**Background**
An integrator of factory transport needs a low-profile tugger AGV: a driverless tow tractor that follows magnetic tape on the floor and pulls parts carts on fixed routes. It adapts each vehicle to one customer's site. Some sites have carts with a low drawbar eye, others have carts with a ball coupling, and both stay as they are.

**Goals**
- Tow 500 kg on the level at 0.7 m/s or more, and over short 6 % ramps at reduced speed. Give 450 N of pull at either coupling for starts and ramps.
- Work an eight-hour shift on one charge, at 24 V.
- Pick up and drop the low drawbar unattended, and report a cart as coupled only when it is secure.
- Turn on the spot, without carts, in a 2.1 m aisle. Lead a cart with 1.0 m from eye to axle round a 1.5 m curve.
- Keep driving with one wheel in a 15 mm hollow.
- Stop tug and train within 0.6 m from full speed on the level, as a category 1 stop to IEC 60204-1.
- Let the batteries out from above, and let a dead vehicle be pushed.

**Constraints**
- Low drawbar: DIN 74054 eye, bore 40 mm, outside 100 mm, ring 30 mm, centre 110 mm above the floor, 20 kg resting weight.
- Ball: 50 mm to ISO 1103, centre about 480 mm above the floor, 50 kg nose weight.
- At most 1,500 mm long, 800 mm wide, 560 mm high and 250 kg.
- People will step on the low front deck: 100 kg.
- Indoors, with dust and wet wheels; the electrics must stay clean.
- About 20 a year, as a middle-priced product. The maker is a small steel fabrication and machine shop. It can't pay for press tools or moulds, and a few fitters do all the assembly.

The designer's answer:

**What the train asks of the wheels**

On the level, 500 kg at 2 % rolling drag needs only 98 N. On a 6 % ramp it needs 500 × 9.81 × 0.08 = 392 N, so the 450 N demand covers ramps and starts. The tug must also move itself. I plan for 180 kg, but a sum by groups comes nearer 207 kg, and I use that for loads.

The high ball is the hard case: 450 N at 0.481 m tips the nose up with 216 N·m.

**Where the weight and the ball go**

A single steered drive wheel in the nose is simple, but the ball's pull would take 216 / 0.652 = 331 N off it. Of an estimated 800 N on the nose, 469 N would remain, and 450 N of pull would need a friction near 1. I therefore drive two side wheels behind the middle and steer by their speeds, which also turns the tug on the spot.

The ball stands on a hump directly over the drive axle, so its 50 kg adds grip and no tipping moment. At the tail, 395 mm further back, the same weight would add 194 N·m. The low jaw goes in the tail.

Two 12 V, 100 Ah lead batteries stand in the nose. Their 58 kg, 505 mm ahead of the axle, hold the nose down with 287 N·m. Lithium cells would save mass that I'd have to put back as ballast. The two give 2,400 Wh.

**Drives that carry only torque**

Each side has a 200 W motor of 0.64 N·m and a 30:1 planetary gearbox. At 90 % efficiency that gives 17 N·m at a 150 mm wheel, or 453 N for the pair, with a peak of 40 N·m each. At 3,000 rpm the speed is 0.79 m/s. Tug and train on a 6 % ramp need about 550 N, or 21 N·m a wheel. That is over the rating and under the peak, so ramps must be short. The gearbox is rated at 40 N·m and the jaw coupling at 34 N·m, with 68 N·m peak.

With the ball loaded and pulling, a wheel carries about 1,000 N, 41.5 mm outside the outer bearing. On the gearbox's own 14 mm shaft that would mean some 154 MPa, reversing every turn. A separate 25 mm axle in 42CrMo4 sees 27 MPa. It runs in two 6205 bearings, the outer one loaded with 1,000 × 67.5 / 26 = 2,600 N. The housing is milled from aluminium, with the bearing seat and the gearbox's pilot bored in it. Dowels and four M8 screws hold it under an 8 mm drive plate.

**Keeping four wheels on a bad floor**

With castors fixed to the frame, a hollow would lift a wheel. Mine hang under a 20 mm steel beam that rocks 3° each way on a 20 mm pin, so one castor can drop 21 mm below the other. With a person on the lid's front edge, a castor carries about 910 N. With its wheel swivelled outward, the beam sees 910 × 200 / 6,000 = 30 MPa.

At the drives' full 40 N·m, 1,067 N at the ball would give 513 N·m against about 520 N·m of weight: the nose would be about to lift, and could come down on a foot. The motor controller therefore holds each wheel to 30 N·m: 800 N and 385 N·m at the ball, while the ramp needs 21 N·m a wheel. Two small tail castors catch a nose that a snatch still lifts. They hang 32 mm above the floor, and the foot of a 6 % ramp takes 315 × 0.06 = 19 mm of that.

**A jaw that closes by itself**

The S355 hitch block has a mouth 36 mm high for the 30 mm ring. Flared lips and two cheeks lead the eye in. A 25 mm pin in 42CrMo4 drops through bronze bushes on both sides of the mouth. Even over the 62 mm between the bushes' middles, 1,067 N would bend it to only 11 MPa.

A rigid lift would jam if the eye were out of line, so a spring closes the pin and yields by 52 mm. At 0.75 N/mm it pushes with 16 N closed and 55 N fully yielded. A self-locking 300 N actuator lifts the pin 50 mm, until its tip is level with the mouth's roof. It stands 98 mm from the pin, and a profile rail takes the resulting 29 N·m. A sprung bolt stands 3 mm over the pin's washer while towing. A cart counts as coupled with the eye seen, the pin down and the bolt out.

The rear window is 600 mm wide, so a 40 mm shank swings 80° each way.

**Frame and covers for twenty a year**

A folded monocoque would need many large, accurate bends, and castings need patterns. I weld 32 sawn S235 tubes, 40 × 30 and 40 × 40 mm with 3 mm walls, and laser-cut the 8 mm plates. Threads in the tubes are rivet nuts. Covers are 2 mm DC01, laser-cut, folded where needed and powder coated; their side flanges leave 2.5 mm a side for the frame's scatter. Only the scanner guard is printed, in PA12, since its shape would otherwise need a mould.

The front lid's 2 mm sheet can't bear a person across 632 mm. A welded channel makes a box 20 mm deep with it: 158 N·m / 3,400 mm³ = 46 MPa.

Ahead of the channel, 105 mm of sheet reach to the brow tube. A 60 mm heel there gives 18 N·m and up to 167 MPa, and DC01 may yield at 140 MPa. A 3 mm doubler in S235, cut out round the handle, sees 57 MPa, and at most 158 MPa in the 29 mm left behind the handle. Behind the channel, the last 43 mm would see 710 N × 22 mm / 69 mm³ = 226 MPa as plain sheet. A folded angle closes them to a box, at about 105 MPa. It is only 8 mm deep: at the channel's 18 mm, the left battery couldn't pass between the open lid and the clamp rod.

**Stopping, wiring and dirt**

The scanner covers the front. Astern there is a bumper, and the safety controller holds reversing to 0.15 m/s. Neither guards the sides, though in a spot turn the nose passes 140 mm from the edge of a 2.1 m aisle. Each side panel therefore carries a safety edge above the wheel arch, 38 mm deep and wired in series with the bumper. It yields 10 mm after it trips, so the safety controller holds a spot turn to 0.08 m/s at the nose: 8 mm in 0.1 s of reaction, and 2 mm while 134 N·m brake about 55 kg·m². Half a turn then takes 35 s. The reaction time is assumed, and the overrun is to be tested. The sum leaves nothing spare, so beyond 10 mm the turning speed must come down. The edges stand 33.5 mm further out than the bumper on each side, and a leg that meets one end-on in reverse may not trip it. The bumper must therefore be 792 mm wide too. A stop first brakes the motors with 15 N·m each, 400 N in all; contactors and spring brakes drop once the wheels stand. With rolling drag, 537 N on 700 kg stops the train in 0.40 m, plus the reaction time.

Power cables run along the right rail and signals along the left, in clips. Welded boxes over the tyres, a gutter under the hump's seams and two belly pans shield the electrical plate.

**Assembly and service**

Weld and coat the frame, then fit the bench-built drives, castor beam, gutter and electrical plate. The hitch, cable bridge, scanner and batteries follow. Covers, ball and lids come next, and the belly pans last.

The front lid opens 101° on its gas spring. It weighs about 6 kg and pulls 7.8 N·m at its hinges when nearly shut. The torque hinges hold 5 N·m and the 100 N spring 4.1 N·m; with 60 N the lid would sink. The right battery lifts out first; the left one shifts 40 mm inward to pass the spring. Each is drawn 10 mm forward, past the open lid's channel. The brake levers latch open and are reached under the rear lid.

**Check against the brief**

- 500 kg, ramps and 450 N: met on torque for short periods. With the tug's own 162 N on the ramp, 450 N of pull takes 612 N, or 23 of the 30 N·m a wheel. Grip needs a friction of about 0.4 on the level and 0.45 on the ramp: to be tested, with wet tyres too. If they slip, the drive wheels need a grippier tread or ballast over them.
- Speed: met, 0.79 m/s.
- Shift at 24 V: met by estimate. A mean of 200 W for 8 h takes 1,600 of 2,400 Wh. The 2,400 Wh hold for new batteries only: aged to 80 % they keep 1,920 Wh, and less at an eight-hour rate. That capacity, and the route's mean with its starts and ramps, must be worked out before release.
- Low drawbar: met, the mouth's middle lies at 72 + 20 + 18 = 110 mm, and 20 kg there tips the tug by 71 of 520 N·m.
- Unattended coupling: to be tested. The lock and switches are set by hand in slots.
- Ball: met, centre at 481 mm. The drives can't lift the nose, but a hard snatch by the cart still can, onto the tail castors.
- Turning: met, 1.82 m swept. On a 1.5 m curve of tape the axle runs at 1.30 m, since the front sensor leads it by 740 mm; the drawbar then swings about 63° of the 80°.
- Hollows: met, 21 mm, or 18 mm with both castors swivelled inward.
- Stop in 0.6 m: about 0.5 m expected, to be tested. A slippery floor lengthens it, so the scanner's field is set to reach past its guard by the longest stop measured with wet tyres, on the level and down the ramp, plus the scanner's measuring tolerance.
- Batteries from above: met, 618 mm over both between rails 632 mm apart. At 29 kg each, they need two people or a hoist.
- Pushing when dead: the levers free both brakes, and rolling takes about 41 N. The drag of the gearboxes and motors comes on top, and is to be measured.
- Size: met, 1,357 × 792 × 504 mm over guard, bumper, side edges and ball.
- Mass: about 207 kg estimated against 250 kg; to be weighed.
- Step of 100 kg: met by estimate on the lid, over the channel, the doubler and the angle. The deck behind it stays open: between its tubes, 80 mm of plain sheet see 12.3 N·m / 93 mm³ = 132 MPa, too near 140. It needs a doubler too, which isn't in the model yet. The handle's own plastic under a heel is to be tested.
- Dust and wet wheels: to be tested. The tail is open at the drawbar, so this stays an indoor vehicle.
- Middle price: not costed. Bought units and shop hours must be priced before release.

The torque limit, the turning speed and the scanner's field are settings, with no shape in the model that follows. The model's bumper is still 725 mm wide. I won't release a vehicle until it has the wider bumper and the deck's doubler, and all three settings are made and checked on it.

design.py (build123d, millimetres) builds the pieces and their assembly, and ends with product, the parts list, where each made piece names the folder of its shop programs. Its other words: bodies: what moves as one, the first standing still; joins: how the copies of a body hold; joints: a tree, each at 0 in the pose drawn; stops: copies that meet at the end of a range; loops: pins that close a linkage; couples: gears, screws, belts and cables; rolls: how it runs on the floor; springs: their two ends; cables: drawn only; order: each copy with the way it comes from, and how far; show: about six seconds of the product at work; along: threaded on before the wire is fixed; carries: the load of its use; yearly: how many are made in a year; spec: the ratings, loads, sizes and flows of such a product; drives: what moves each axis; tools: tool points with their payload; unit: two parts of one bought reducer or screw; tolerances: datums, sizes and fits that matter, by piece. Part 1 of 5:

FILE: design.py
"""Low-profile tugger AGV: tape-guided, two driven wheels, a rocking castor beam, a tow ball and a powered drop-pin hitch.
x runs across (the vehicle's left is +x), y back from the nose, z up. It drives toward -y."""

import math
from collections import namedtuple

from build123d import *


# ---------------------------------------------------------------- body
LENGTH, HALF = 1200, 358  # HALF: centre line to the outside of a side panel
SKIRT_Z, LIP_Z, NOSE_Z, DECK_Z, HUMP_Z = 60, 182, 202, 300, 448
BROW_Y, BROW_END, LID_HINGE_Y = 96, 130, 395
HUMP_FOOT, HUMP_FRONT, HUMP_BACK, TAIL_Y = 600, 742, 880, 1000
SKIN, BEND_R, SEAM = 2, 2, 1
FLANGE_GAP, PANEL_GAP = 2.5, 1.5  # a side: room for the welded frame's scatter and for the coat
FLANGE, FLANGE_X = 18, HALF + FLANGE_GAP + SKIN  # covers fold down outside the side panels
COVER_X = FLANGE_X - SKIN - BEND_R  # where a cover's flat ends
PANEL_X = HALF - SKIN - PANEL_GAP  # nose and rear panel lie between the side panels
TAIL_LIP, TAIL_LIP_ROOT, TAIL_LIP_TIP, TAIL_LIP_R = 45, 325, 290, 15
LIP_FOLD_X, LIP_FOLD = 270, 12  # the lip's edge is turned down
STIFFENER_Y, STIFFENER = 300, (620, 100, 18)  # a channel under the front lid bears a person's step
LID_DOUBLER, LID_LIP = (596, 147, 248), (41, 8)  # so do a plate from the brow tube to the channel, and a shallow angle behind it
ARCH_R = 83
COVER_HOLE = 6.2  # for M5, with room for the frame's scatter
HANDLE_Y, HANDLE, HANDLE_CUT = 187, (108, 66), (98, 56)
HINGE_X, HINGE_SIZE, HINGE_LEAF, HINGE_PIN, HINGE_HOLES = 262, 50, 6, 6.5, (30, 15)  # HINGE_PIN: above the cover
CLINCH_HOLE = 6.4
BALL_D, BALL_NECK, BALL_RISE, BALL_COLLAR, BALL_STUD, BALL_HOLE = 50, 29, 33, (36, 3), 27, 42  # head, neck and the neck's free length to ISO 1103

# ---------------------------------------------------------------- frame
TUBE_W, TUBE_D, TUBE_WALL, TUBE_R = 40, 30, 3, 4
PLATE, BRACKET = 8, 3
RAIL_X = HALF - SKIN - TUBE_W / 2
INNER_X = RAIL_X - TUBE_W / 2
LOW_Z, TOP_Z, ROOF_Z = SKIRT_Z + TUBE_D, DECK_Z - SKIN, HUMP_Z - SKIN  # upper faces of the three levels
FRAME_END, POST_BACK = LENGTH - SKIN, SKIN + TUBE_W
WHEEL_POST = 110  # axle to the middle of each wheel post
BROW_TUBE, DECK_TUBES, ROOF_TUBES = 125, (437, 557), (768, 858)
DRIVE_PLATE, DRIVE_WINDOW, DRIVE_PLATE_Z = (610, 230), (340, 170), 120
DRIVE_TOP = DRIVE_PLATE_Z + PLATE
HITCH_PLATE_Y, HITCH_PLATE_Z = 1040, 64
BALL_PLATE_W = 80
RIVET_NUTS, RIVET_SINK, RIVET_COLLAR = {5: (7, 9.8), 6: (9, 12), 8: (11, 12.9)}, 0.5, 1.2  # thread: hole, length as set

# ---------------------------------------------------------------- what keeps dirt and water off the electrics
WHEEL_BOX_X, WHEEL_BOX_TOP, WHEEL_BOX_TAB = 302, 162, 22  # its wall stands on the drive plate, between the wheel posts
PAN_X, PAN_Z, PAN_LIP, PAN_R = 350, SKIRT_Z - BRACKET, 20, 4
FRONT_PAN_Y, FRONT_PAN_BOLTS, PAN_FLOOR_BOLTS_X = 400, (425, 645), 110
REAR_PAN_Y, REAR_PAN_BOLTS = HITCH_PLATE_Y - 2, (950, 1015)
GUTTER_X, GUTTER_Y, GUTTER_LIP, GUTTER_BOLTS_X = INNER_X - 2, (730, 892), 12, 150  # it lies under both seams of the hump and under the ball

# ---------------------------------------------------------------- gas springs of the lids
SHORT_STROKE, LONG_STROKE, SOCKET_END, GAS_SPARE = 90, 150, 16, 30  # GAS_SPARE: the tube's length beyond the stroke
FRONT_STUD_X, STUD_X, STUD_RISE, STUD_THREAD = 300, 292, 9, (6, 10)  # the faces that the ball studs seat on, from there to the ball
RIB_T, RIB_DROP, RIB_ENDS, SPRING_LUG_R = 6, 19, (-22, 88), 10
FRONT_RIB_Y, FRONT_RIB_DROP, FRONT_RIB_NOSE, REAR_RIB_S, REAR_ANCHOR = 197, 32, 40, 82, (903, 150)
FRONT_ANCHOR = (357, TOP_Z - FRONT_RIB_DROP)  # the spring lies between the battery and the lid's stiffener

# ---------------------------------------------------------------- drives
AXLE_Y, WHEEL_D, WHEEL_W, RIM_D = 805, 150, 50, 108
AXLE_Z, WHEEL_X = WHEEL_D / 2, 310
HUB_X, HUB_L, HUB_D = 314, 38, 45
HOUSING_X, HOUSING_L, HOUSING_W, HOUSING_FOOT, FOOT_T = 193, 110, 70, 120, 17
HOUSING_TOP = DRIVE_PLATE_Z - AXLE_Z
FOOT_BOLTS, FOOT_PITCH, DOWEL_L, DOWEL_DEEP = (20, 90), 96, 16, 11
JOURNAL, BEARING_OD, BEARING_W = 25, 52, 15  # 6205
BEARINGS_X, BEARING_FLOAT = (260, 286), 0.3
CHAMBER_D, COLLAR_D = 46, 31
CAP_D, CAP_T, CAP_SPIGOT, CAP_PCD, CAP_BORE = 78, 5, 2, 66, 32
PILOT_D, PILOT_L, GEAR_PCD, GEAR_SIZE, GEAR_L, GEAR_FLANGE = 50, 3, 70, 60, 78, 8  # 60 mm servo flange
GEAR_SHAFT, GEAR_SHAFT_L, RATIO = 14, 30, 30
MOTOR_X, MOTOR_D, MOTOR_L, BRAKE_L, ENCODER_L, MOTOR_SHAFT = HOUSING_X - GEAR_L, 58, 60, 26, 16, 11
COUPLING_D, COUPLING_HUB, COUPLING_GAP = 40, 17, 16
COUPLING_X = HOUSING_X + GEAR_SHAFT_L - COUPLING_HUB
AXLE_X = COUPLING_X + COUPLING_HUB + COUPLING_GAP
AXLE_L, STUB_D = HUB_X + HUB_L - 1 - AXLE_X, 20
CIRCLIP_D, CIRCLIP_T, CIRCLIP_SLOT = 23.9, 1.2, 1.3  # DIN 471
Key = namedtuple("Key", "w h length depth at")  # DIN 6885 A; depth in the shaft, middle from the axle's inner end
WHEEL_KEY, STUB_KEY = Key(8, 7, 32, 4, 93), Key(6, 6, 16, 3.5, 9)
WASHER_D, WASHER_T, WASHER_HOLE = 38, 4, 8.5
LEVER_L, LEVER_SWING = 180, 10  # the brakes' hand releases reach back to where the rear lid opens

# ---------------------------------------------------------------- castors
# The front castors are conductive, and lead the frame's static charge to the floor: the bores of the pivot lugs and the pivot block's bore and threads stay bare
CASTOR_X, CASTOR_D, CASTOR_W, CASTOR_H, CASTOR_TRAIL, CASTOR_PLATE, CASTOR_HOLES = 205, 100, 32, 128, 28, (100, 85), (80, 60)
BEAM_Y, BEAM_T, BEAM_W, BEAM_TIP, BEAM_SHOULDER = 125, 20, 90, (345, 36), 260
BEAM_Z = CASTOR_H + BEAM_T  # a pad of the beam's plate lies on each castor
PIVOT_Z, PIVOT_D, PIVOT_BLOCK, PIVOT_BOLTS = BEAM_Z - 25, 20, (65, 80, 45), (44, 50)
PIVOT_BUSH, PIVOT_BUSH_L, PIVOT_FLANGE = 26, 20, 3
LUG_GAP = PIVOT_BLOCK[1] / 2 + PIVOT_FLANGE + 0.5  # middle to the inner face of a lug
PIVOT_L, KEEPER_SLOT, KEEPER_BITE = 2 * (LUG_GAP + PLATE) + 10, BRACKET + 0.2, 3
KEEPER, KEEPER_PITCH, KEEPER_DROP = (40, 20), 22, 18
BUFFER_D, BUFFER_H, BUFFER_STUD = 25, 40, 6
ROCK = math.degrees(math.asin((BEAM_Z - LOW_Z - BUFFER_H) / BEAM_TIP[0]))
TAIL_CASTOR_AT, TAIL_CASTOR_H, TAIL_WHEEL, TAIL_TRAIL, TAIL_CASTOR_HOLES = (220, 1105), 52, (35, 28), 15, (48, 48)
TAIL_WINDOW, TAIL_PAD, TAIL_RISER, TAIL_RISER_T = 70, 90, 104, 12
TAIL_Z = HITCH_PLATE_Z + PLATE + TAIL_RISER_T  # the wheels hang 32 above the floor and only catch a snatch; the foot of a 6 % ramp takes 19 of that
BUSH_PRESS = 0.05

# ---------------------------------------------------------------- hitch
# The jaw takes a DIN 74054 drawbar eye: bore 40, outside 100, ring 30.
PIN_Y, PIN_D, PIN_BUSH, STROKE, YIELD = 1168, 25, 32, 50, 52
BLOCK_Z, BLOCK, BLOCK_FRONT = HITCH_PLATE_Z + PLATE, (88, 120, 88), -72  # along y, sizes count from the pin
JAW_LOW, MOUTH, THROAT, THROAT_R, FLARE = 20, 36, 52, 10, (26, 16)
CHEEK, CHEEK_ROOT, CHEEK_ANGLE = (40, 72), (45.5, -30), 55  # two cheeks lead in an eye from 40 aside, and end ahead of the pin: a shank 40 wide swings 80 degrees each way
BLOCK_BOLTS = [(x, y) for x in (-32, 32) for y in (-36, 12)]
SIDE_BOLTS_Y, SIDE_BOLTS = (BLOCK_FRONT - THROAT) / 2, (40, 76)  # in the throat's wall; their heights on the block
PIN_Z, PIN_BODY, PIN_NECK, PIN_STEM = BLOCK_Z + 6, 69, 18, 14
ACTUATOR_Y, ACTUATOR_Z, ACTUATOR_L, ACTUATOR_ROD = 1070, HITCH_PLATE_Z + PLATE / 2, 155, 20
ACTUATOR_LUG, ACTUATOR_LUG_X, ACTUATOR_WINDOW, LUG_SHOULDER = 24, 10.5, 170, 6  # the rear eye hangs in a window of the hitch plate
ARM_W, ARM_T, ARM_CORNER, ARM_LUG, ARM_POCKET = 32, 22, 6, (42, 26), (25, 12)
ARM_Z = ACTUATOR_Z + ACTUATOR_L - ARM_T / 2
PIN_TOP, SPRING_L = ARM_Z + ARM_T, ARM_Z + ARM_POCKET[1] - PIN_Z - PIN_BODY
PIN_L = PIN_TOP - PIN_Z
SPRING_OD, SPRING_WIRE, SPRING_COILS, SPRING_FREE = 23, 1.6, 9, 98
GUIDE_Y, GUIDE_Z, GUIDE_L, GUIDE_PITCH, GUIDE_H = -47, 227, 132, 60, 28  # a size 15 profile rail takes the arm's moment
CARRIAGE_Z, CARRIAGE, CARRIAGE_HOLES, CARRIAGE_SINK = ARM_Z - 7, (61.4, 34), (26, 26), 6.5
LOCK_D, LOCK_STROKE, LOCK_BITE = 8, 10, 8  # a bolt stands over the pin's washer while it tows
LOCK_GAP, ADJUST = 3, 3  # the lock and the two switches are set to the fitted pin, in slots that reach ADJUST up and down
LOCK_Z = PIN_TOP + WASHER_T + LOCK_GAP + LOCK_D / 2
SENSOR_D, EYE_SWITCH_AT = 18, (28, -16)  # M18 x 1; it looks down on the eye's ring from 6.5 to 7.2, and is assured to 9.7

# ---------------------------------------------------------------- tail
HITCH_NOTCH, DRAWBAR_NOTCH, CHARGE_AT, CHARGE_PITCH = (110, 165), (600, 140), (-240, 258), 52
BUMPER, BUMPER_Z, BUMPER_BOLTS, BUMPER_LEAD_X = (2 * FLANGE_X, 60, 100), 200, (90, 290), 150
BUMPER_MITRE = 20  # as wide as the covers; its ends are cut back, so that they sweep less in a turn
BUMPER_LINK_X = 220  # the side edges' leads join the bumper here
BUMPER_GLANDS_X = (-BUMPER_LEAD_X, -BUMPER_LINK_X, BUMPER_LINK_X)
SIDE_EDGE, SIDE_EDGE_AT = (36, 1180, 38), (600, 180)  # height, length, depth; its middle, above the wheel arch
SIDE_EDGE_BOLTS, SIDE_EDGE_LEAD_Y = (70, 350, 640, 960, 1150), 1120  # between the frame's posts
REAR_STOP_AT, LID_SWITCH_Y, LID_SWITCH_REACH, LID_SWITCH_GAP = (-150, 1120), 1150, 24, 3

# ---------------------------------------------------------------- batteries
# They stand under the front lid, where they lift out, and where their weight keeps the nose down under the drives' peak pull on the ball.
BATTERY, BATTERY_X, BATTERY_Y, BATTERY_Z, POST_AT = (306, 169, 211), 156, 300, 42, (105, -56)  # BCI group 27
BATTERY_TOP = BATTERY_Z + BATTERY[2]
TRAY_W = BATTERY[1] + 4 * BRACKET  # over its walls and their bends
FLOOR_TUBE_Y = BATTERY_Y + (TRAY_W + TUBE_W) / 2
ROD_REACH, ROD_L, ROD_DEEP, CLAMP_W, CLAMP_SPAN = 103, 195, 12, 30, 400
RODS_Y = (BATTERY_Y - ROD_REACH, BATTERY_Y + ROD_REACH)

# ---------------------------------------------------------------- scanner
SCANNER_X, SCANNER_Z, SCANNER_BACK, SCANNER_BOLTS = -245, 102, 54, (73, 32)
GUARD_X, GUARD_FRONT, GUARD_WALL, GUARD_TOP, GUARD_BACK = 70, 57, 4, 225, 23
GUARD_FACE, GUARD_CHEEK, GUARD_CORNER = 46, 8, 12  # half the flat front; where the slanted sides begin; radius
GUARD_SLOT, GUARD_STEP, GUARD_WINDOW, GUARD_WINDOW_Z = (168, 196), 160, (62, 34), 135
GUARD_BOLTS, GUARD_BOSS = [(x, z) for x in (-61, 61) for z in (102, 146)], 12
NOSE_NOTCH, FASCIA_NOTCH = 106, 35
SCANNER_FOOT, FOOT_X, FOOT_LIFT, JACK_PITCH = 4, 60, 2, 24  # the bracket is levelled on four set screws and drawn down by two screws
SCANNER_FOOT_BOLTS = [(x, SKIN + TUBE_W / 2) for x in (-FOOT_X, FOOT_X)]
SCANNER_JACKS = [(x, y + way * JACK_PITCH / 2) for x, y in SCANNER_FOOT_BOLTS for way in (-1, 1)]

# ---------------------------------------------------------------- controls: x, and the way up the fascia
ROW, ISOLATOR_AT, KEY_X, BUTTONS_X, BUZZER_X, STOP_X = 77, (-284, 86), -220, (-180, -140, -100), -60, 0
SOCKET_X, BEACON_X, PLUG_AT = 53, 115, (KEY_X, 123)
DISPLAY_AT, DISPLAY, DISPLAY_CUT, SCREEN, DISPLAY_DEEP = (229, 72), (142, 104), (130, 90), (95, 54), 35
CONTROL_HOLE, CONTROL_DEEP, LEGEND_T = 22.3, 50, 1.5  # IEC 60947-5-1 panel hole
AERIAL_AT, AERIAL_BOLTS, RADIO_AT, RADIO_BOLTS = (290, 103), 82, (202, 106), (14, 47)

# ---------------------------------------------------------------- electrical bay in the hump
BAY, BAY_T, BAY_Y = (540, 260), 3, 790
BAY_Z = DRIVE_TOP + BAY_T
BAY_BOLTS = [(x, AXLE_Y + y) for x in (-260, 260) for y in (-75, 75)]
DIN_Y, DIN_L, DIN_H, DIN_PITCH = 885, 480, 7.5, 300
DUCT_Y, DUCT, DUCT_PITCH = 790, (470, 50, 25), 300
Module = namedtuple("Module", "w length h ways pitch bore")
CONTACTOR, PLC, SAFETY = Module(45, 85, 95, 3, 14, 9), Module(130, 100, 75, 10, 12, 7), Module(90, 100, 112, 8, 10, 7)
FUSES, PRECHARGE, CONVERTER = Module(72, 80, 62, 6, 12, 9), Module(32, 85, 70, 2, 14, 9), Module(32, 100, 102, 2, 12, 7)
MODULES, MODULE_GAP, TERMINAL_H = (FUSES, CONTACTOR, CONTACTOR, PRECHARGE, CONVERTER, SAFETY, PLC), 3, 45  # from the right
MODULES_W = sum(module.w + MODULE_GAP for module in MODULES) - MODULE_GAP
FUSES_X, *CONTACTORS_X, PRECHARGE_X, CONVERTER_X, SAFETY_X, PLC_X = (sum(m.w + MODULE_GAP for m in MODULES[:n]) + (module.w - MODULES_W) / 2 for n, module in enumerate(MODULES))
CONTROLLER_AT, CONTROLLER, CONTROLLER_BOLTS = (-60, 712), (140, 90, 28), (156, 70)
SHUNT_AT, SHUNT = (-200, 678), (70, 30, 30)
BOARD_AT, BOARD, BOARD_T, BOARD_BOLTS, STANDOFF_L = (175, 712), (110, 80), 1.6, (100, 70), 12
BOARD_Z, BOARD_CORNER, PLUG_H = DRIVE_TOP + STANDOFF_L, 3, 9
BOARD_PLUGS = {"supply": (-28, -31), "inputs": (12, -31), "right brake": (-34, 31), "left brake": (-12, 31), "hitch": (26, 31)}
TAPE_Y, REAR_TAPE_Y, TAPE, TAPE_BOLTS = 65, 1012, (165, 25, 30), 140  # one sensor leads the axle in each direction of travel
TAPE_LEAD_X, GROMMET = 102, (6, 12, 16, 14, 2)  # bore, hole, flange, barb and their thickness
TAG_Y, TAG, TAG_BOLTS = 162, (80, 80, 30), 64
SENSOR_Z, SENSOR_BOLTS = SKIRT_Z - BRACKET, (88, 111)
CLIP_Z, CLIP_BORE, CLIP_ARM, CLIP_T = 200, 18, 17, 1.2
RAIL_CLIPS_X, RAIL_CLIPS_Y, NOSE_CLIPS_X, NOSE_CLIPS_Y = INNER_X + 11, (250, 390, 520), (-100, 200), 14
BRIDGE_Y, BRIDGE_Z, BRIDGE_FRONT, BRIDGE_BACK, BRIDGE_LIP = 165, 194, 120, 187, 14
BRIDGE_LEG, BRIDGE_PITCH, END_CLAMP_W = 34, 18, 6
JUNCTION_AT, JUNCTION, FIELD_AT, FIELD, BOX_EAR = (-150, 150), (110, 60, 40), (105, 145), (150, 40, 30), 8
LEAD_D, LEAD_CLIP_ARM, CLIP_STUD = 4, 10, (4, 12)  # the rear stop button's lead lies in three clips, on clinched studs
LID_CLIP_Y, LID_CLIP_AT, GUTTER_CLIP_AT, SERVICE_LOOP = 1030, (-125, 60), (0, 878), 75  # between the last two it hangs in a loop of this depth

# ---------------------------------------------------------------- places
UP, DOWN = (Align.CENTER, Align.CENTER, Align.MIN), (Align.CENTER, Align.CENTER, Align.MAX)
SIDES = (1, -1)  # left, right
PROFILE = [(0, SKIRT_Z), (0, NOSE_Z), (BROW_Y, DECK_Z), (HUMP_FOOT, DECK_Z), (HUMP_FRONT, HUMP_Z), (HUMP_BACK, HUMP_Z), (TAIL_Y, DECK_Z), (LENGTH, DECK_Z)]
FASCIA_LINE, HUMP_LINE, TAIL_LINE = PROFILE[1:3], PROFILE[3:5], PROFILE[5:7]
HUMP_L, TAIL_L = math.dist(*HUMP_LINE), math.dist(*TAIL_LINE)
FASCIA_TILT, HUMP_TILT, TAIL_TILT = (math.degrees(math.atan2(b[1] - a[1], b[0] - a[0])) for a, b in (FASCIA_LINE, HUMP_LINE, TAIL_LINE))


def at(x=0, y=0, z=0, turn=(0, 0, 0)):
    return Location((x, y, z), turn)


def facing(origin, z_dir, x_dir):
    return Plane(origin, x_dir, z_dir).location


FLIP, TO_FRONT, TO_REAR, TO_LEFT, TO_RIGHT = (180, 0, 0), (90, 0, 0), (-90, 0, 0), (0, 90, 0), (0, -90, 0)
NOSE, REAR = at(turn=TO_FRONT), facing((0, LENGTH, 0), (0, 1, 0), (-1, 0, 0))  # on both, y is the height
FASCIA, HUMP, TAIL = (at(0, *line[0], (tilt, 0, 0)) for line, tilt in ((FASCIA_LINE, FASCIA_TILT), (HUMP_LINE, HUMP_TILT), (TAIL_LINE, TAIL_TILT)))
DECK, ROOF = at(z=DECK_Z), at(z=HUMP_Z)


def on_side(side, y, z):
    return at(side * HALF, y, z, (0, side * 90, 0))


def sideways(x, y=0, z=0):
    """For a plate that stands lengthwise: its x points back, its y up."""
    return facing((x, y, z), (1, 0, 0), (0, 1, 0))


def on_axle(side, x, turn=0):
    """z points outward along the axle, y up."""
    return facing((side * x, AXLE_Y, AXLE_Z), (side, 0, 0), (0, side, 0)) * at(turn=(0, 0, turn))


def on_motor(side, x):
    """As on_axle, with x toward the nose."""
    return on_axle(side, x, 90 + 90 * side)


def inset(line, depth, y=None, z=None):
    """The point at y or z on a slope of the body, moved inward by depth."""
    (y0, z0), (y1, z1) = line
    slope = (z1 - z0) / (y1 - y0)
    z0 -= depth * math.hypot(1, slope)
    return (y, z0 + slope * (y - y0)) if z is None else (y0 + (z - z0) / slope, z)


def grid(pitch):
    return [(sx * pitch[0] / 2, sy * pitch[1] / 2) for sx in SIDES for sy in SIDES]


def ring(pcd, start=45):
    return [(pcd / 2 * math.cos(math.radians(a)), pcd / 2 * math.sin(math.radians(a))) for a in range(start, start + 360, 90)]


def both(x, ys):
    return [(side * x, y) for y in ys for side in SIDES]


LOW_ROW, TOP_ROW = SKIRT_Z + TUBE_D / 2, TOP_Z - TUBE_D / 2
SIDE_HOLES = [(24, LOW_ROW), (236, LOW_ROW), (454, LOW_ROW), (662, LOW_ROW), (1183, LOW_ROW), (24, 135), (116, TOP_ROW), (674, TOP_ROW), (847, TOP_ROW), (807, 417)]
NOSE_HOLES, LIP_HOLES, FASCIA_HOLES = both(RAIL_X, (LOW_ROW, 167)), both(RAIL_X, (190,)), both(RAIL_X, (69,))
BROW_HOLES = both(RAIL_X, (120,)) + both(116, (120,))
DECK_HOLES = both(RAIL_X, DECK_TUBES) + [(0, y) for y in DECK_TUBES]
HUMP_HOLES = both(RAIL_X, (41, 162))
ROOF_HOLES = both(RAIL_X, (777, 848)) + both(245, ROOF_TUBES[:1]) + [(0, ROOF_TUBES[0])]
REAR_HOLES = both(RAIL_X, (LOW_ROW + 20, 250))
SIDE_SCREWS = [on_side(side, y, z) for side in SIDES for y, z in SIDE_HOLES]
NOSE_SCREWS, LIP_SCREWS, FASCIA_SCREWS, BROW_SCREWS, DECK_SCREWS, HUMP_SCREWS, ROOF_SCREWS, REAR_SCREWS = (
    [face * at(*hole) for hole in holes]
    for face, holes in ((NOSE, NOSE_HOLES), (NOSE, LIP_HOLES), (FASCIA, FASCIA_HOLES), (DECK, BROW_HOLES), (DECK, DECK_HOLES), (HUMP, HUMP_HOLES), (ROOF, ROOF_HOLES), (REAR, REAR_HOLES))
)

RIDGE_Y = HUMP_BACK + HINGE_PIN * math.tan(math.radians(-TAIL_TILT / 2))  # the rear hinges straddle the ridge
FRONT_HINGES = [at(side * HINGE_X, LID_HINGE_Y, DECK_Z + HINGE_PIN, (0, 0, 180)) for side in SIDES]
REAR_HINGES = [at(side * HINGE_X, RIDGE_Y, HUMP_Z + HINGE_PIN) for side in SIDES]
REAR_LEAVES = [hinge * at(turn=(TAIL_TILT, 0, 0)) for hinge in REAR_HINGES]


def leaf_screws(hinges, way):
    return [hinge * at(side * HINGE_HOLES[0] / 2, way * HINGE_HOLES[1], HINGE_LEAF - HINGE_PIN) for hinge in hinges for side in SIDES]


DECK_HINGE_SCREWS, FRONT_LID_SCREWS = leaf_screws(FRONT_HINGES, -1), leaf_screws(FRONT_HINGES, 1)
ROOF_HINGE_SCREWS, REAR_LID_SCREWS = leaf_screws(REAR_HINGES, -1), leaf_screws(REAR_LEAVES, 1)
UNDER_LEAF = at(z=-HINGE_LEAF - SKIN)
FOOT_HOLES = [(side * (HOUSING_X + x), y * FOOT_PITCH / 2) for side in SIDES for x in FOOT_BOLTS for y in SIDES]
DOWEL_HOLES = [(side * (HOUSING_X + HOUSING_L / 2), y * FOOT_PITCH / 2) for side in SIDES for y in SIDES]
POST_CLIPS = [facing((side * INNER_X, AXLE_Y + y, CLIP_Z + CLIP_ARM), (-side, 0, 0), (0, 0, -1)) for side in SIDES for y in (-WHEEL_POST, WHEEL_POST)]
RAIL_CLIPS = [facing((side * RAIL_CLIPS_X, y, TOP_Z - TUBE_D), (0, 0, -1), (side, 0, 0)) for side in SIDES for y in RAIL_CLIPS_Y]
CLIPS = POST_CLIPS + RAIL_CLIPS + [at(x, NOSE_CLIPS_Y, LOW_Z, (0, 0, 90)) for x in NOSE_CLIPS_X]
BRIDGE_BOLTS = [at(side * INNER_X, BRIDGE_Y + way * BRIDGE_PITCH / 2, TOP_ROW, (0, -side * 90, 0)) for side in SIDES for way in SIDES]
TAIL_CASTORS = both(TAIL_CASTOR_AT[0], TAIL_CASTOR_AT[1:])
FRONT_PAN_HOLES, REAR_PAN_HOLES = both(RAIL_X, FRONT_PAN_BOLTS) + both(PAN_FLOOR_BOLTS_X, (FLOOR_TUBE_Y,)), both(RAIL_X, REAR_PAN_BOLTS)
GUTTER_Z, GUTTER_HOLES = ROOF_Z - TUBE_D, both(GUTTER_BOLTS_X, ROOF_TUBES)
BEHIND = at(z=-SKIN, turn=FLIP)
CLIP_STUDS = [  # on the sheet's far face; each clip holds the lead an arm's length along its x
    DECK * at(REAR_STOP_AT[0] - LEAD_CLIP_ARM, LID_CLIP_Y),
    TAIL * at(LID_CLIP_AT[0], LID_CLIP_AT[1] + LEAD_CLIP_ARM, 0, (0, 0, -90)),
    at(GUTTER_CLIP_AT[0], GUTTER_CLIP_AT[1] - LEAD_CLIP_ARM, GUTTER_Z, (0, 0, 90)),
]

# Rivet nuts in the frame's tubes: place on the tube's face, thread
FRAME_NUTS = [
    *[(screw * at(z=-SKIN), 5) for screw in SIDE_SCREWS + NOSE_SCREWS + LIP_SCREWS + FASCIA_SCREWS + BROW_SCREWS + DECK_SCREWS + HUMP_SCREWS + ROOF_SCREWS + REAR_SCREWS],
    *[(screw * UNDER_LEAF, 5) for screw in ROOF_HINGE_SCREWS],
    *[(at(SCANNER_X + x, y, LOW_Z), 5) for x, y in SCANNER_FOOT_BOLTS],
    *[(at(0, y, SKIRT_Z, FLIP), 5) for y in SENSOR_BOLTS],
    *[(at(x, y, SKIRT_Z, FLIP), 5) for x, y in FRONT_PAN_HOLES + REAR_PAN_HOLES],
    *[(at(x, y, GUTTER_Z, FLIP), 5) for x, y in GUTTER_HOLES],
    *[(place, 5) for place in CLIPS + BRIDGE_BOLTS],
    *[(at(side * RAIL_X, BEAM_Y, LOW_Z), BUFFER_STUD) for side in SIDES],
    *[(at(0, y, LOW_Z), 8) for y in RODS_Y],
]

# ================================================================ frame: sawn, drilled and welded tube
Member = namedtuple("Member", "length depth start end places")  # along x; depth along y; mitres in degrees


def side_member(outer, inner, xs=(RAIL_X, -RAIL_X)):
    """A tube that lies lengthwise or stands, from the (y, z) ends of its outer and its inner face."""
    a, b, c, d = (Vector(0, *p) for p in (*outer, *inner))
    along = (b - a).normalized()
    depth = round((a - c).cross(along).length)
    start, end = (math.degrees(math.atan((p - q).dot(along) / depth)) for p, q in ((a, c), (b, d)))
    return Member(((b + d - a - c) / 2).length, depth, start, end, [facing((a + c) / 2 + Vector(x, 0, 0), (1, 0, 0), along) for x in xs])


def rail(y0, y1, xs=(RAIL_X, -RAIL_X)):
    return side_member(((y0, LOW_Z), (y1, LOW_Z)), ((y0, SKIRT_Z), (y1, SKIRT_Z)), xs)


def post(y0, y1, z0, z1):
    return side_member(((y0, z0), (y0, z1)), ((y1, z0), (y1, z1)))


def cross_member(ys, top):
    return Member(2 * INNER_X, TUBE_D, 0, 0, [at(-INNER_X, y, top - TUBE_D / 2, TO_FRONT) for y in ys])


STRUT_IN, UNDER_TOP, UNDER_ROOF, ROOF_END = SKIN + TUBE_D, TOP_Z - TUBE_D, ROOF_Z - TUBE_W, HUMP_BACK - SKIN
BAY_FRONT, BAY_BACK = AXLE_Y - WHEEL_POST - TUBE_W / 2, AXLE_Y + WHEEL_POST + TUBE_W / 2  # outer faces of the wheel posts
FRONT_POST = side_member(((SKIN, SKIRT_Z), inset(FASCIA_LINE, SKIN, y=SKIN)), ((POST_BACK, SKIRT_Z), inset(FASCIA_LINE, SKIN, y=POST_BACK)))
FASCIA_STRUT = side_member(*((inset(FASCIA_LINE, d, y=POST_BACK), inset(FASCIA_LINE, d, z=z)) for d, z in ((SKIN, TOP_Z), (STRUT_IN, UNDER_TOP))))
TOP_RAIL = side_member(*((inset(FASCIA_LINE, d, z=z), (FRAME_END, z)) for d, z in ((SKIN, TOP_Z), (STRUT_IN, UNDER_TOP))))
HUMP_STRUT = side_member(*((inset(HUMP_LINE, d, z=TOP_Z), inset(HUMP_LINE, d, z=z)) for d, z in ((SKIN, ROOF_Z), (STRUT_IN, UNDER_ROOF))))
ROOF_RAIL = side_member(*((inset(HUMP_LINE, d, z=z), (ROOF_END, z)) for d, z in ((SKIN, ROOF_Z), (STRUT_IN, UNDER_ROOF))))
FRONT_RAIL, REAR_RAIL = rail(POST_BACK, BAY_FRONT), rail(BAY_BACK, FRAME_END - TUBE_D)
SPINE = rail(POST_BACK, BATTERY_Y - TRAY_W / 2, (0,))
WHEEL_POSTS = post(BAY_FRONT, BAY_FRONT + TUBE_W, SKIRT_Z, UNDER_TOP)
WHEEL_POSTS = WHEEL_POSTS._replace(places=[at(y=y) * place for y in (0, 2 * WHEEL_POST) for place in WHEEL_POSTS.places])
REAR_POST, HUMP_POST = post(FRAME_END - TUBE_D, FRAME_END, SKIRT_Z, UNDER_TOP), post(ROOF_END - TUBE_D, ROOF_END, TOP_Z, UNDER_ROOF)
NOSE_TUBE, FLOOR_TUBE = cross_member((SKIN + TUBE_W / 2,), LOW_Z), cross_member((FLOOR_TUBE_Y,), LOW_Z)
AXLE_TUBE = cross_member((AXLE_Y - WHEEL_POST, AXLE_Y + WHEEL_POST), DRIVE_PLATE_Z)
BROW_CROSS, DECK_TUBE = cross_member((BROW_TUBE,), TOP_Z), cross_member(DECK_TUBES, TOP_Z)
ROOF_TUBE, RIDGE_TUBE = cross_member(ROOF_TUBES[:1], ROOF_Z), cross_member(ROOF_TUBES[1:], ROOF_Z)
TUBES = {
    "Front post": FRONT_POST, "Wheel post": WHEEL_POSTS, "Rear post": REAR_POST, "Hump post": HUMP_POST, "Front rail": FRONT_RAIL, "Rear rail": REAR_RAIL,
    "Top rail": TOP_RAIL, "Roof rail": ROOF_RAIL, "Fascia strut": FASCIA_STRUT, "Hump strut": HUMP_STRUT, "Nose tube": NOSE_TUBE, "Floor tube": FLOOR_TUBE,
    "Axle tube": AXLE_TUBE, "Brow tube": BROW_CROSS, "Deck tube": DECK_TUBE, "Roof tube": ROOF_TUBE, "Ridge tube": RIDGE_TUBE, "Spine": SPINE,
}


def lies_on(member, place, spot):
    x, y, z = (place.inverse() * spot).position
    on_face = abs(max(abs(y) - member.depth / 2, abs(z) - TUBE_W / 2)) < 0.02
    return on_face and y * math.tan(math.radians(member.start)) < x < member.length + y * math.tan(math.radians(member.end))


def nut_holes(member):
    """The holes of a tube, in its own coordinates. All its copies are drilled alike; the spare holes vent it."""
    found = [(place.inverse() * spot, thread) for place in member.places for spot, thread in FRAME_NUTS if lies_on(member, place, spot)]
    return list({tuple(round(v, 2) for v in own.position): (own, RIVET_NUTS[thread][0]) for own, thread in found}.values())


def frame_tube(member):
    with BuildPart() as tube:
        with BuildSketch(Plane.YZ.offset(-TUBE_W)):
            RectangleRounded(member.depth, TUBE_W, TUBE_R)
            RectangleRounded(member.depth - 2 * TUBE_WALL, TUBE_W - 2 * TUBE_WALL, TUBE_R - TUBE_WALL, mode=Mode.SUBTRACT)
        extrude(amount=member.length + 2 * TUBE_W)
        for x, mitre, keep in ((0, member.start, Keep.TOP), (member.length, member.end, Keep.BOTTOM)):
            split(bisect_by=Plane((x, 0, 0), z_dir=(1, -math.tan(math.radians(mitre)), 0)), keep=keep)
        for spot, d in nut_holes(member):
            with Locations(spot):
                CounterSinkHole(d / 2, d / 2 + RIVET_SINK, 2 * TUBE_WALL, 90)
    return tube.part


def make_front_post():
    return frame_tube(FRONT_POST)


def make_wheel_post():
    return frame_tube(WHEEL_POSTS)


def make_rear_post():
    return frame_tube(REAR_POST)


def make_hump_post():
    return frame_tube(HUMP_POST)


def make_front_rail():
    return frame_tube(FRONT_RAIL)


def make_rear_rail():
    return frame_tube(REAR_RAIL)


def make_top_rail():
    return frame_tube(TOP_RAIL)


def make_roof_rail():
    return frame_tube(ROOF_RAIL)


def make_fascia_strut():
    return frame_tube(FASCIA_STRUT)


def make_hump_strut():
    return frame_tube(HUMP_STRUT)


def make_nose_tube():
    return frame_tube(NOSE_TUBE)


def make_floor_tube():
    return frame_tube(FLOOR_TUBE)


def make_axle_tube():
    return frame_tube(AXLE_TUBE)


def make_brow_tube():
    return frame_tube(BROW_CROSS)


def make_deck_tube():
    return frame_tube(DECK_TUBE)


def make_roof_tube():
    return frame_tube(ROOF_TUBE)


def make_ridge_tube():
    return frame_tube(RIDGE_TUBE)


def make_spine():
    return frame_tube(SPINE)


# Holes that are drilled after the laser: (x, y), diameter, "drill", "tap" or "ream".
DRIVE_PLATE_HOLES = [
    *[(p, 8, "tap") for p in FOOT_HOLES],
    *[((x, y - AXLE_Y), 5, "tap") for x, y in BAY_BOLTS],
    *[(p, 6, "ream") for p in DOWEL_HOLES],
]
PIVOT_LUG_HOLES = [((0, 0), PIVOT_D, "ream"), *[((side * KEEPER_PITCH / 2, -KEEPER_DROP), 5, "tap") for side in SIDES]]
ACTUATOR_LUG_HOLES, STUD_HOLES = [((0, 0), 6.5, "drill")], [((0, 0), STUD_THREAD[0], "tap")]
TAIL_PAD_HOLES = [(point, 6, "tap") for point in grid(TAIL_CASTOR_HOLES)]


def drill(holes):
    for point, d, _ in holes:
        with Locations(point):
            Hole(d / 2)


def make_drive_plate():
    with BuildPart() as plate:
        with BuildSketch():
            RectangleRounded(*DRIVE_PLATE, 5)
            RectangleRounded(*DRIVE_WINDOW, 10, mode=Mode.SUBTRACT)
        extrude(amount=PLATE)
        drill(DRIVE_PLATE_HOLES)
    return plate.part


def make_hitch_plate():
    """Origin under the tow pin."""
    with BuildPart() as plate:
        with BuildSketch():
            with Locations((0, (HITCH_PLATE_Y + FRAME_END) / 2 - PIN_Y)):
                Rectangle(2 * INNER_X, FRAME_END - HITCH_PLATE_Y)
            Circle(PIN_D / 2 + 1, mode=Mode.SUBTRACT)  # dirt falls through
            with Locations(*BLOCK_BOLTS):
                Circle(13.5 / 2, mode=Mode.SUBTRACT)
            with Locations((0, ACTUATOR_Y - PIN_Y)):
                SlotOverall(ACTUATOR_WINDOW, ACTUATOR_LUG, mode=Mode.SUBTRACT)
            with Locations(*[(x, y - PIN_Y) for x, y in TAIL_CASTORS]):
                RectangleRounded(TAIL_WINDOW, TAIL_WINDOW, 6, mode=Mode.SUBTRACT)
        extrude(amount=PLATE)
    return plate.part


def make_tail_castor_riser():
    with BuildPart() as riser:
        with BuildSketch():
            RectangleRounded(TAIL_RISER, TAIL_RISER, 8)
            RectangleRounded(TAIL_WINDOW, TAIL_WINDOW, 6, mode=Mode.SUBTRACT)
        extrude(amount=TAIL_RISER_T)
    return riser.part


def make_tail_castor_pad():
    with BuildPart() as pad:
        with BuildSketch():
            RectangleRounded(TAIL_PAD, TAIL_PAD, 5)
        extrude(amount=PLATE)
        drill(TAIL_PAD_HOLES)
    return pad.part


def make_funnel_cheek():
    """It stands on the hitch plate beside the jaw. Origin at the foot of its inner end."""
    with BuildPart() as cheek:
        with BuildSketch() as outline:
            Rectangle(*CHEEK, align=Align.MIN)
            fillet(outline.vertices().group_by(Axis.X)[-1], 10)
        extrude(amount=PLATE)
    return cheek.part


def make_ball_plate():
    """Origin on the tow ball's axis."""
    with BuildPart() as plate:
        with BuildSketch():
            with Locations((0, sum(ROOF_TUBES) / 2 - AXLE_Y)):
                Rectangle(BALL_PLATE_W, ROOF_TUBES[1] - ROOF_TUBES[0] - TUBE_W)
            Circle(17 / 2, mode=Mode.SUBTRACT)
        extrude(amount=PLATE)
    return plate.part


def lug_outline(radius, drop):
    with BuildSketch() as outline:
        Circle(radius)
        Rectangle(2 * radius, drop, align=(Align.CENTER, Align.MAX))
    return outline.sketch


def make_pivot_lug():
    with BuildPart() as lug:
        extrude(lug_outline(TUBE_W / 2, PIVOT_Z - LOW_Z), amount=PLATE)
        drill(PIVOT_LUG_HOLES)
    return lug.part


def make_actuator_lug():
    """Its shoulders lie on the hitch plate, and set the actuator's height."""
    with BuildPart() as lug:
        with BuildSketch():
            Rectangle(ACTUATOR_LUG, ACTUATOR_LUG)
            with Locations((0, PLATE / 2)):
                Rectangle(ACTUATOR_LUG + 2 * LUG_SHOULDER, (ACTUATOR_LUG - PLATE) / 2, align=(Align.CENTER, Align.MIN))
        extrude(amount=PLATE)
        drill(ACTUATOR_LUG_HOLES)
    return lug.part


def make_lid_switch_lug():
    with BuildPart() as lug:
        extrude(lug_outline(SENSOR_D, LID_SWITCH_REACH), amount=PLATE)
        Hole(SENSOR_D / 2 + 0.3)
    return lug.part


def make_front_spring_lug():
    """Cranked up to the deck tube. Origin in the ball stud's hole."""
    r, reach, low, high = SPRING_LUG_R, DECK_TUBES[0] - TUBE_W / 2 - FRONT_ANCHOR[0], UNDER_TOP + TUBE_R - FRONT_ANCHOR[1], TOP_Z - TUBE_R - FRONT_ANCHOR[1]
    with BuildPart() as lug:
        with BuildSketch() as outline:
            Polygon((-r, -r), (r, -r), (reach, low), (reach, high), (r, r), (-r, r), align=None)
            fillet(outline.vertices().filter_by_position(Axis.X, -r, r), 8)
        extrude(amount=PLATE)
        drill(STUD_HOLES)
    return lug.part


def make_rear_spring_lug():
    with BuildPart() as lug:
        extrude(lug_outline(SPRING_LUG_R, REAR_ANCHOR[1] - DRIVE_TOP), amount=PLATE)
        drill(STUD_HOLES)
    return lug.part


def lid_rib(near, far, drop):
    """Welded under a lid, to spread its gas spring's push. Origin in the ball stud's hole."""
    toe = drop - RIB_T
    with BuildPart() as rib:
        with BuildSketch() as outline:
            Polygon((near, drop), (near, toe), (-12, -SPRING_LUG_R), (6, -SPRING_LUG_R), (far, toe), (far, drop), align=None)
            fillet(outline.vertices().filter_by_position(Axis.Y, -drop, toe), 4)
        extrude(amount=RIB_T)
        drill(STUD_HOLES)
    return rib.part


def make_lid_rib():
    return lid_rib(*RIB_ENDS, RIB_DROP)


def make_front_lid_rib():
    return lid_rib(-FRONT_RIB_NOSE, STIFFENER_Y - STIFFENER[1] / 2 - 1 - FRONT_RIB_Y, FRONT_RIB_DROP)


# ================================================================ covers: 2 mm sheet, outer face at z = 0
def folded_strip(corners, half_width, thickness=SKIN, radius=BEND_R):
    """Sheet folded along x. corners: (y, z) of its outer face, which lies to the left of the way."""
    points = [Vector(*p) for p in corners]
    normals = [(b - a).normalized().rotate(Axis.Z, -90) for a, b in zip(points, points[1:])]
    pairs = zip(normals[:1] + normals, normals + normals[-1:])
    middle = [p + (m + n) * (thickness / 2 / (1 + m.dot(n))) for p, (m, n) in zip(points, pairs)]
    with BuildPart() as strip:
        with BuildSketch(Plane.YZ):
            with BuildLine():
                FilletPolyline(*middle, radius=radius + thickness / 2)
            trace(line_width=thickness)
        extrude(amount=half_width, both=True)
    return strip.part


def side_flanges(y0, y1, rake=(0, 0), x=COVER_X, drop=FLANGE):
    """Two flanges folded down from a flat that ends at +-x. rake: how far each end of the leg is cut back."""
    outer = BEND_R + SKIN
    with BuildPart() as flanges:
        with BuildSketch(Plane.XZ.offset(-y0)):
            with Locations((x, -outer)):
                Circle(outer)
                Circle(BEND_R, mode=Mode.SUBTRACT)
                Rectangle(outer, outer, align=Align.MIN, mode=Mode.INTERSECT)
        extrude(amount=y0 - y1)
        with BuildSketch(Plane.YZ.offset(x + BEND_R)) as leg:
            Polygon((y0 + rake[0], -drop), (y1 - rake[1], -drop), (y1, -outer), (y0, -outer), align=None)
            fillet(leg.vertices().group_by(Axis.Y)[0], 2)
        extrude(amount=SKIN)
        mirror(about=Plane.YZ)
    return flanges.part


def flat_cover(y0, y1):
    with BuildPart() as flat:
        with Locations((0, (y0 + y1) / 2)):
            Box(2 * COVER_X, y1 - y0, SKIN, align=DOWN)
    return flat.part


def pierce(face, places, d):
    """Holes through a cover that is built on this face of the body."""
    with Locations(*[face.inverse() * place for place in places]):
        Hole(d / 2, HINGE_LEAF + 2 * SKIN)


def make_side_panel():
    """x is the way back from the nose, y the height."""
    under = SKIN + SEAM
    outline = [
        (0, SKIRT_Z), (LENGTH, SKIRT_Z), (LENGTH, DECK_Z - under), inset(TAIL_LINE, under, z=DECK_Z - under), inset(TAIL_LINE, under, z=HUMP_Z - under),
        inset(HUMP_LINE, under, z=HUMP_Z - under), inset(HUMP_LINE, under, z=DECK_Z - under), inset(FASCIA_LINE, under, z=DECK_Z - under),
        inset(FASCIA_LINE, under, y=under), (under, LIP_Z - SEAM), (0, LIP_Z - SEAM),
    ]
    with BuildPart() as panel:
        with BuildSketch() as flat:
            Polygon(*outline, align=None)
            with Locations((AXLE_Y, AXLE_Z)):
                Circle(ARCH_R, mode=Mode.SUBTRACT)
                Rectangle(2 * ARCH_R, AXLE_Z, align=(Align.CENTER, Align.MAX), mode=Mode.SUBTRACT)
            fillet(flat.vertices().group_by(Axis.Y)[0], 2)
            with Locations((SIDE_EDGE_LEAD_Y, SIDE_EDGE_AT[1])):
                Circle(12 / 2, mode=Mode.SUBTRACT)
            with Locations(*SIDE_HOLES, *[(y, SIDE_EDGE_AT[1]) for y in SIDE_EDGE_BOLTS]):
                Circle(COVER_HOLE / 2, mode=Mode.SUBTRACT)
        extrude(amount=-SKIN)
    return panel.part


def make_nose_panel():
    with BuildPart() as panel:
        with BuildSketch():
            with Locations((0, SKIRT_Z)):
                Rectangle(2 * PANEL_X, LIP_Z - SKIRT_Z - SEAM / 2, align=(Align.CENTER, Align.MIN))
            for width, z in ((NOSE_NOTCH, SCANNER_Z - 3), (2 * GUARD_X + 2, GUARD_STEP - 1)):
                with Locations((SCANNER_X, z)):
                    Rectangle(width, NOSE_Z, align=(Align.CENTER, Align.MIN), mode=Mode.SUBTRACT)
            with Locations(*NOSE_HOLES):
                Circle(COVER_HOLE / 2, mode=Mode.SUBTRACT)
            with Locations(*[(SCANNER_X + x, z) for x, z in GUARD_BOLTS]):
                Circle(4.8 / 2, mode=Mode.SUBTRACT)
        extrude(amount=-SKIN)
    return panel.part


CONTROLS_AT = [ISOLATOR_AT, *[(x, ROW) for x in (KEY_X, *BUTTONS_X, BUZZER_X, STOP_X, BEACON_X)]]


def control_hole():
    with BuildSketch() as hole:
        Circle(CONTROL_HOLE / 2)
        Rectangle(3.2, 13, align=(Align.CENTER, Align.MIN))  # notch against turning
    return hole.sketch


def make_fascia():
    corners = [(FASCIA.inverse() * at(0, y, z)).position for y, z in ((0, LIP_Z), *FASCIA_LINE, (BROW_END, DECK_Z))]
    with BuildPart() as fascia:
        add(folded_strip([(p.Y, p.Z) for p in corners], HALF))
        with BuildSketch():
            with Locations(*CONTROLS_AT):
                add(control_hole())
            with Locations((SOCKET_X, ROW)):
                Circle(16.2 / 2)  # GX16
            with Locations(PLUG_AT):
                Circle(8 / 2)
            with Locations(DISPLAY_AT):
                RectangleRounded(*DISPLAY_CUT, 1)
            with Locations((SCANNER_X, FASCIA_NOTCH)):
                Rectangle(2 * GUARD_X + 2, 2 * FASCIA_NOTCH, align=(Align.CENTER, Align.MAX))
        extrude(amount=-FASCIA_NOTCH, mode=Mode.SUBTRACT)
        pierce(FASCIA, LIP_SCREWS + FASCIA_SCREWS + BROW_SCREWS, COVER_HOLE)
    return fascia.part


def make_front_lid():
    y0, y1 = BROW_END + 1.5 * SEAM, LID_HINGE_Y - 1.5 * SEAM
    with BuildPart() as lid:
        add(flat_cover(y0, y1))
        add(side_flanges(y0, y1))
        with BuildSketch():
            with Locations((0, HANDLE_Y)):
                RectangleRounded(*HANDLE_CUT, 3)
        extrude(amount=-SKIN, mode=Mode.SUBTRACT)
        pierce(DECK, FRONT_LID_SCREWS, CLINCH_HOLE)
    return lid.part


def make_lid_stiffener():
    length, width, depth = STIFFENER
    return folded_strip([(-width / 2, -depth), (-width / 2, 0), (width / 2, 0), (width / 2, -depth)], length / 2)


def make_lid_doubler():
    """It lies under the lid, round the handle. y counts from the nose."""
    width, front, back = LID_DOUBLER
    with BuildPart() as doubler:
        with BuildSketch():
            with Locations((0, (front + back) / 2)):
                Rectangle(width, back - front)
            with Locations((0, HANDLE_Y)):
                RectangleRounded(HANDLE_CUT[0] + 8, HANDLE_CUT[1] + 8, 3, mode=Mode.SUBTRACT)  # clear of the handle's barbs
        extrude(amount=-BRACKET)
    return doubler.part


def make_lid_lip():
    """An angle that makes a box with the lid behind the stiffener. Origin under the lid, at the stiffener's back."""
    width, depth = LID_LIP
    return folded_strip([(width, 0), (width, -depth), (0, -depth)], STIFFENER[0] / 2)


def make_deck():
    y0, y1 = LID_HINGE_Y + 1.5 * SEAM, HUMP_FOOT
    with BuildPart() as deck:
        add(flat_cover(y0, y1))
        add(side_flanges(y0, y1))
        pierce(DECK, DECK_SCREWS, COVER_HOLE)
        pierce(DECK, DECK_HINGE_SCREWS, CLINCH_HOLE)
    return deck.part


AERIAL_SCREWS = [HUMP * at(AERIAL_AT[0], AERIAL_AT[1] + side * AERIAL_BOLTS / 2) for side in SIDES]
RADIO_SCREWS = [HUMP * at(RADIO_AT[0] + x, RADIO_AT[1] + y) for x, y in grid(RADIO_BOLTS)]
RAKE = 7  # flanges are mitred where two covers meet at an outer corner


def make_hump_front():
    y0, y1 = 2 * SEAM, HUMP_L - 3 * SEAM
    with BuildPart() as cover:
        add(flat_cover(y0, y1))
        add(side_flanges(y0, y1, (0, RAKE)))
        pierce(HUMP, HUMP_SCREWS, COVER_HOLE)
        pierce(HUMP, AERIAL_SCREWS, 4.5)
        pierce(HUMP, RADIO_SCREWS, 3.4)
        pierce(HUMP, [HUMP * at(*AERIAL_AT)], 16)  # for the aerial's cable
    return cover.part


def make_hump_top():
    y0, y1 = HUMP_FRONT + SEAM / 2, HUMP_BACK - SEAM
    with BuildPart() as cover:
        add(flat_cover(y0, y1))
        add(side_flanges(y0, y1, (RAKE, RAKE)))
        pierce(ROOF, ROOF_SCREWS + ROOF_HINGE_SCREWS, COVER_HOLE)
        pierce(ROOF, [ROOF * at(0, AXLE_Y)], BALL_HOLE)
    return cover.part

def make_rear_lid():
    """Built on its slope; the deck folds up from the slope's foot."""
    deck = TAIL.inverse() * DECK
    lip_edge = [tuple((deck * at(0, LENGTH + TAIL_LIP, z)).position)[1:] for z in (0, -LIP_FOLD)]
    clear = 4  # the flanges stop short of the fold across
    flat = TAIL_LIP - BEND_R - SKIN
    with BuildPart() as lid:
        add(folded_strip([(clear, 0), (TAIL_L, 0), *lip_edge], COVER_X))
        with BuildSketch(Plane(deck * at(0, LENGTH))) as scrap:  # beside the lip that it is lifted by
            with Locations((0, TAIL_LIP)):
                Rectangle(2 * FLANGE_X, 2 * TAIL_LIP)
                Rectangle(2 * LIP_FOLD_X, 2 * TAIL_LIP, mode=Mode.SUBTRACT)
            Polygon((-TAIL_LIP_ROOT, 0), (TAIL_LIP_ROOT, 0), (TAIL_LIP_TIP, flat), (-TAIL_LIP_TIP, flat), align=None, mode=Mode.SUBTRACT)
            fillet([v for v in scrap.vertices() if abs(abs(v.X) - TAIL_LIP_TIP) < 1], TAIL_LIP_R)
        extrude(amount=2 * LIP_FOLD, both=True, mode=Mode.SUBTRACT)
        add(side_flanges(clear, TAIL_L - clear, (RAKE, 0)))
        with Locations(deck):
            add(side_flanges(TAIL_Y + clear, LENGTH))
        with BuildSketch(Plane(deck * at(*REAR_STOP_AT))):
            add(control_hole())
        extrude(amount=-SKIN, mode=Mode.SUBTRACT)
        pierce(TAIL, REAR_LID_SCREWS, CLINCH_HOLE)
        pierce(TAIL, CLIP_STUDS[:2], CLIP_STUD[0])
    return lid.part


CHARGE = REAR * at(-CHARGE_AT[0], CHARGE_AT[1])
CHARGE_SCREWS = [CHARGE * at(side * CHARGE_PITCH / 2) for side in SIDES]
BUMPER_SEAT = REAR * at(0, BUMPER_Z)
BUMPER_HOLES = [(side * x, 0) for x in BUMPER_BOLTS for side in SIDES]


def make_rear_panel():
    fold = TOP_Z - BEND_R - SKIN - 6
    with BuildPart() as panel:
        with Locations((0, SKIRT_Z)):
            Box(2 * PANEL_X, fold - 2 - SKIRT_Z, SKIN, align=(Align.CENTER, Align.MIN, Align.MAX))
        with Locations(*[(side * (PANEL_X + INNER_X) / 2, fold - 2) for side in SIDES]):  # ears that close the top rails
            Box(PANEL_X - INNER_X, TOP_Z - SEAM - fold + 2, SKIN, align=(Align.CENTER, Align.MIN, Align.MAX))
        add(folded_strip([(fold - 2, 0), (TOP_Z - SEAM, 0), (TOP_Z - SEAM, -14)], INNER_X - 3))
        with BuildSketch():
            for notch in (HITCH_NOTCH, DRAWBAR_NOTCH):
                RectangleRounded(*notch, 10, align=(Align.CENTER, Align.MIN))
            with Locations((-CHARGE_AT[0], CHARGE_AT[1])):
                RectangleRounded(39, 19, 2)
        extrude(amount=-SKIN, mode=Mode.SUBTRACT)
        pierce(REAR, REAR_SCREWS, COVER_HOLE)
        pierce(REAR, CHARGE_SCREWS, 4.5)
        pierce(REAR, [BUMPER_SEAT * at(*hole) for hole in BUMPER_HOLES], COVER_HOLE)
        pierce(REAR, [BUMPER_SEAT * at(x) for x in BUMPER_GLANDS_X], 12)
    return panel.part


def make_wheel_box():
    # Origin at the foot of its wall, in the face toward the electrics; y is up, and its roof reaches out to the side panel
    half, high, reach = WHEEL_POST - TUBE_W / 2, WHEEL_BOX_TOP - DRIVE_TOP, HALF - SKIN - SEAM - WHEEL_BOX_X
    bend = BEND_R + SKIN
    with BuildPart() as box:
        add(folded_strip([(0, 0), (high, 0), (high, -reach)], half - bend))
        with Locations((0, high, -reach)):
            Box(2 * half, SKIN, reach - bend - SEAM, align=(Align.CENTER, Align.MAX, Align.MIN))
        add(side_flanges(0, high - bend - SEAM, x=half - bend, drop=WHEEL_BOX_TAB))
    return box.part


def make_gutter():
    # It hangs under the roof tubes and sheds at both ends, outside the electrical plate. Origin in its upper face
    front, back = GUTTER_Y
    with BuildPart() as gutter:
        add(folded_strip([(back, GUTTER_LIP - SKIN), (back, -SKIN), (front, -SKIN), (front, GUTTER_LIP - SKIN)], GUTTER_X))
        with Locations(*GUTTER_HOLES):
            Hole(COVER_HOLE / 2)
        pierce(at(z=GUTTER_Z), CLIP_STUDS[2:], CLIP_STUD[0])
    return gutter.part


def make_front_belly_pan():
    # From the floor tube to the drives; y counts from the nose
    with BuildPart() as pan:
        with BuildSketch():
            with Locations((0, FRONT_PAN_Y)):
                RectangleRounded(2 * PAN_X, BAY_FRONT + TUBE_W - FRONT_PAN_Y, 5, align=(Align.CENTER, Align.MIN))
            with Locations(*FRONT_PAN_HOLES):
                Circle(COVER_HOLE / 2, mode=Mode.SUBTRACT)
        extrude(amount=BRACKET)
    return pan.part


def make_rear_belly_pan():
    # From the drives to the hitch plate, where a lip stiffens it; aluminium, since it carries the rear tape sensor
    front, flat_end = BAY_BACK - TUBE_W, REAR_PAN_Y - PAN_R - 2 * BRACKET
    with BuildPart() as pan:
        with BuildSketch():
            with Locations((0, front)):
                RectangleRounded(2 * PAN_X, flat_end - front, 5, align=(Align.CENTER, Align.MIN))
        extrude(amount=BRACKET)
        add(folded_strip([(REAR_PAN_Y, PAN_LIP), (REAR_PAN_Y, 0), (front, 0)], INNER_X - BRACKET, BRACKET, PAN_R))
        with Locations(*REAR_PAN_HOLES):
            Hole(COVER_HOLE / 2)
        with Locations(*both(TAPE_BOLTS / 2, (REAR_TAPE_Y,))):
            Hole(4.8 / 2)
        with Locations((TAPE_LEAD_X, REAR_TAPE_Y)):
            Hole(GROMMET[1] / 2)
    return pan.part


def guard_plan(wall):
    half = [(GUARD_FACE, -GUARD_FRONT), (GUARD_X, -GUARD_CHEEK), (GUARD_X, GUARD_BACK + wall)]
    with BuildSketch() as plan:
        Polygon(*half, *[(-x, y) for x, y in half[::-1]], align=None)
        fillet(plan.vertices().filter_by_position(Axis.Y, -GUARD_FRONT, 0), GUARD_CORNER)
        if wall:
            offset(amount=-wall)
    return plan.sketch
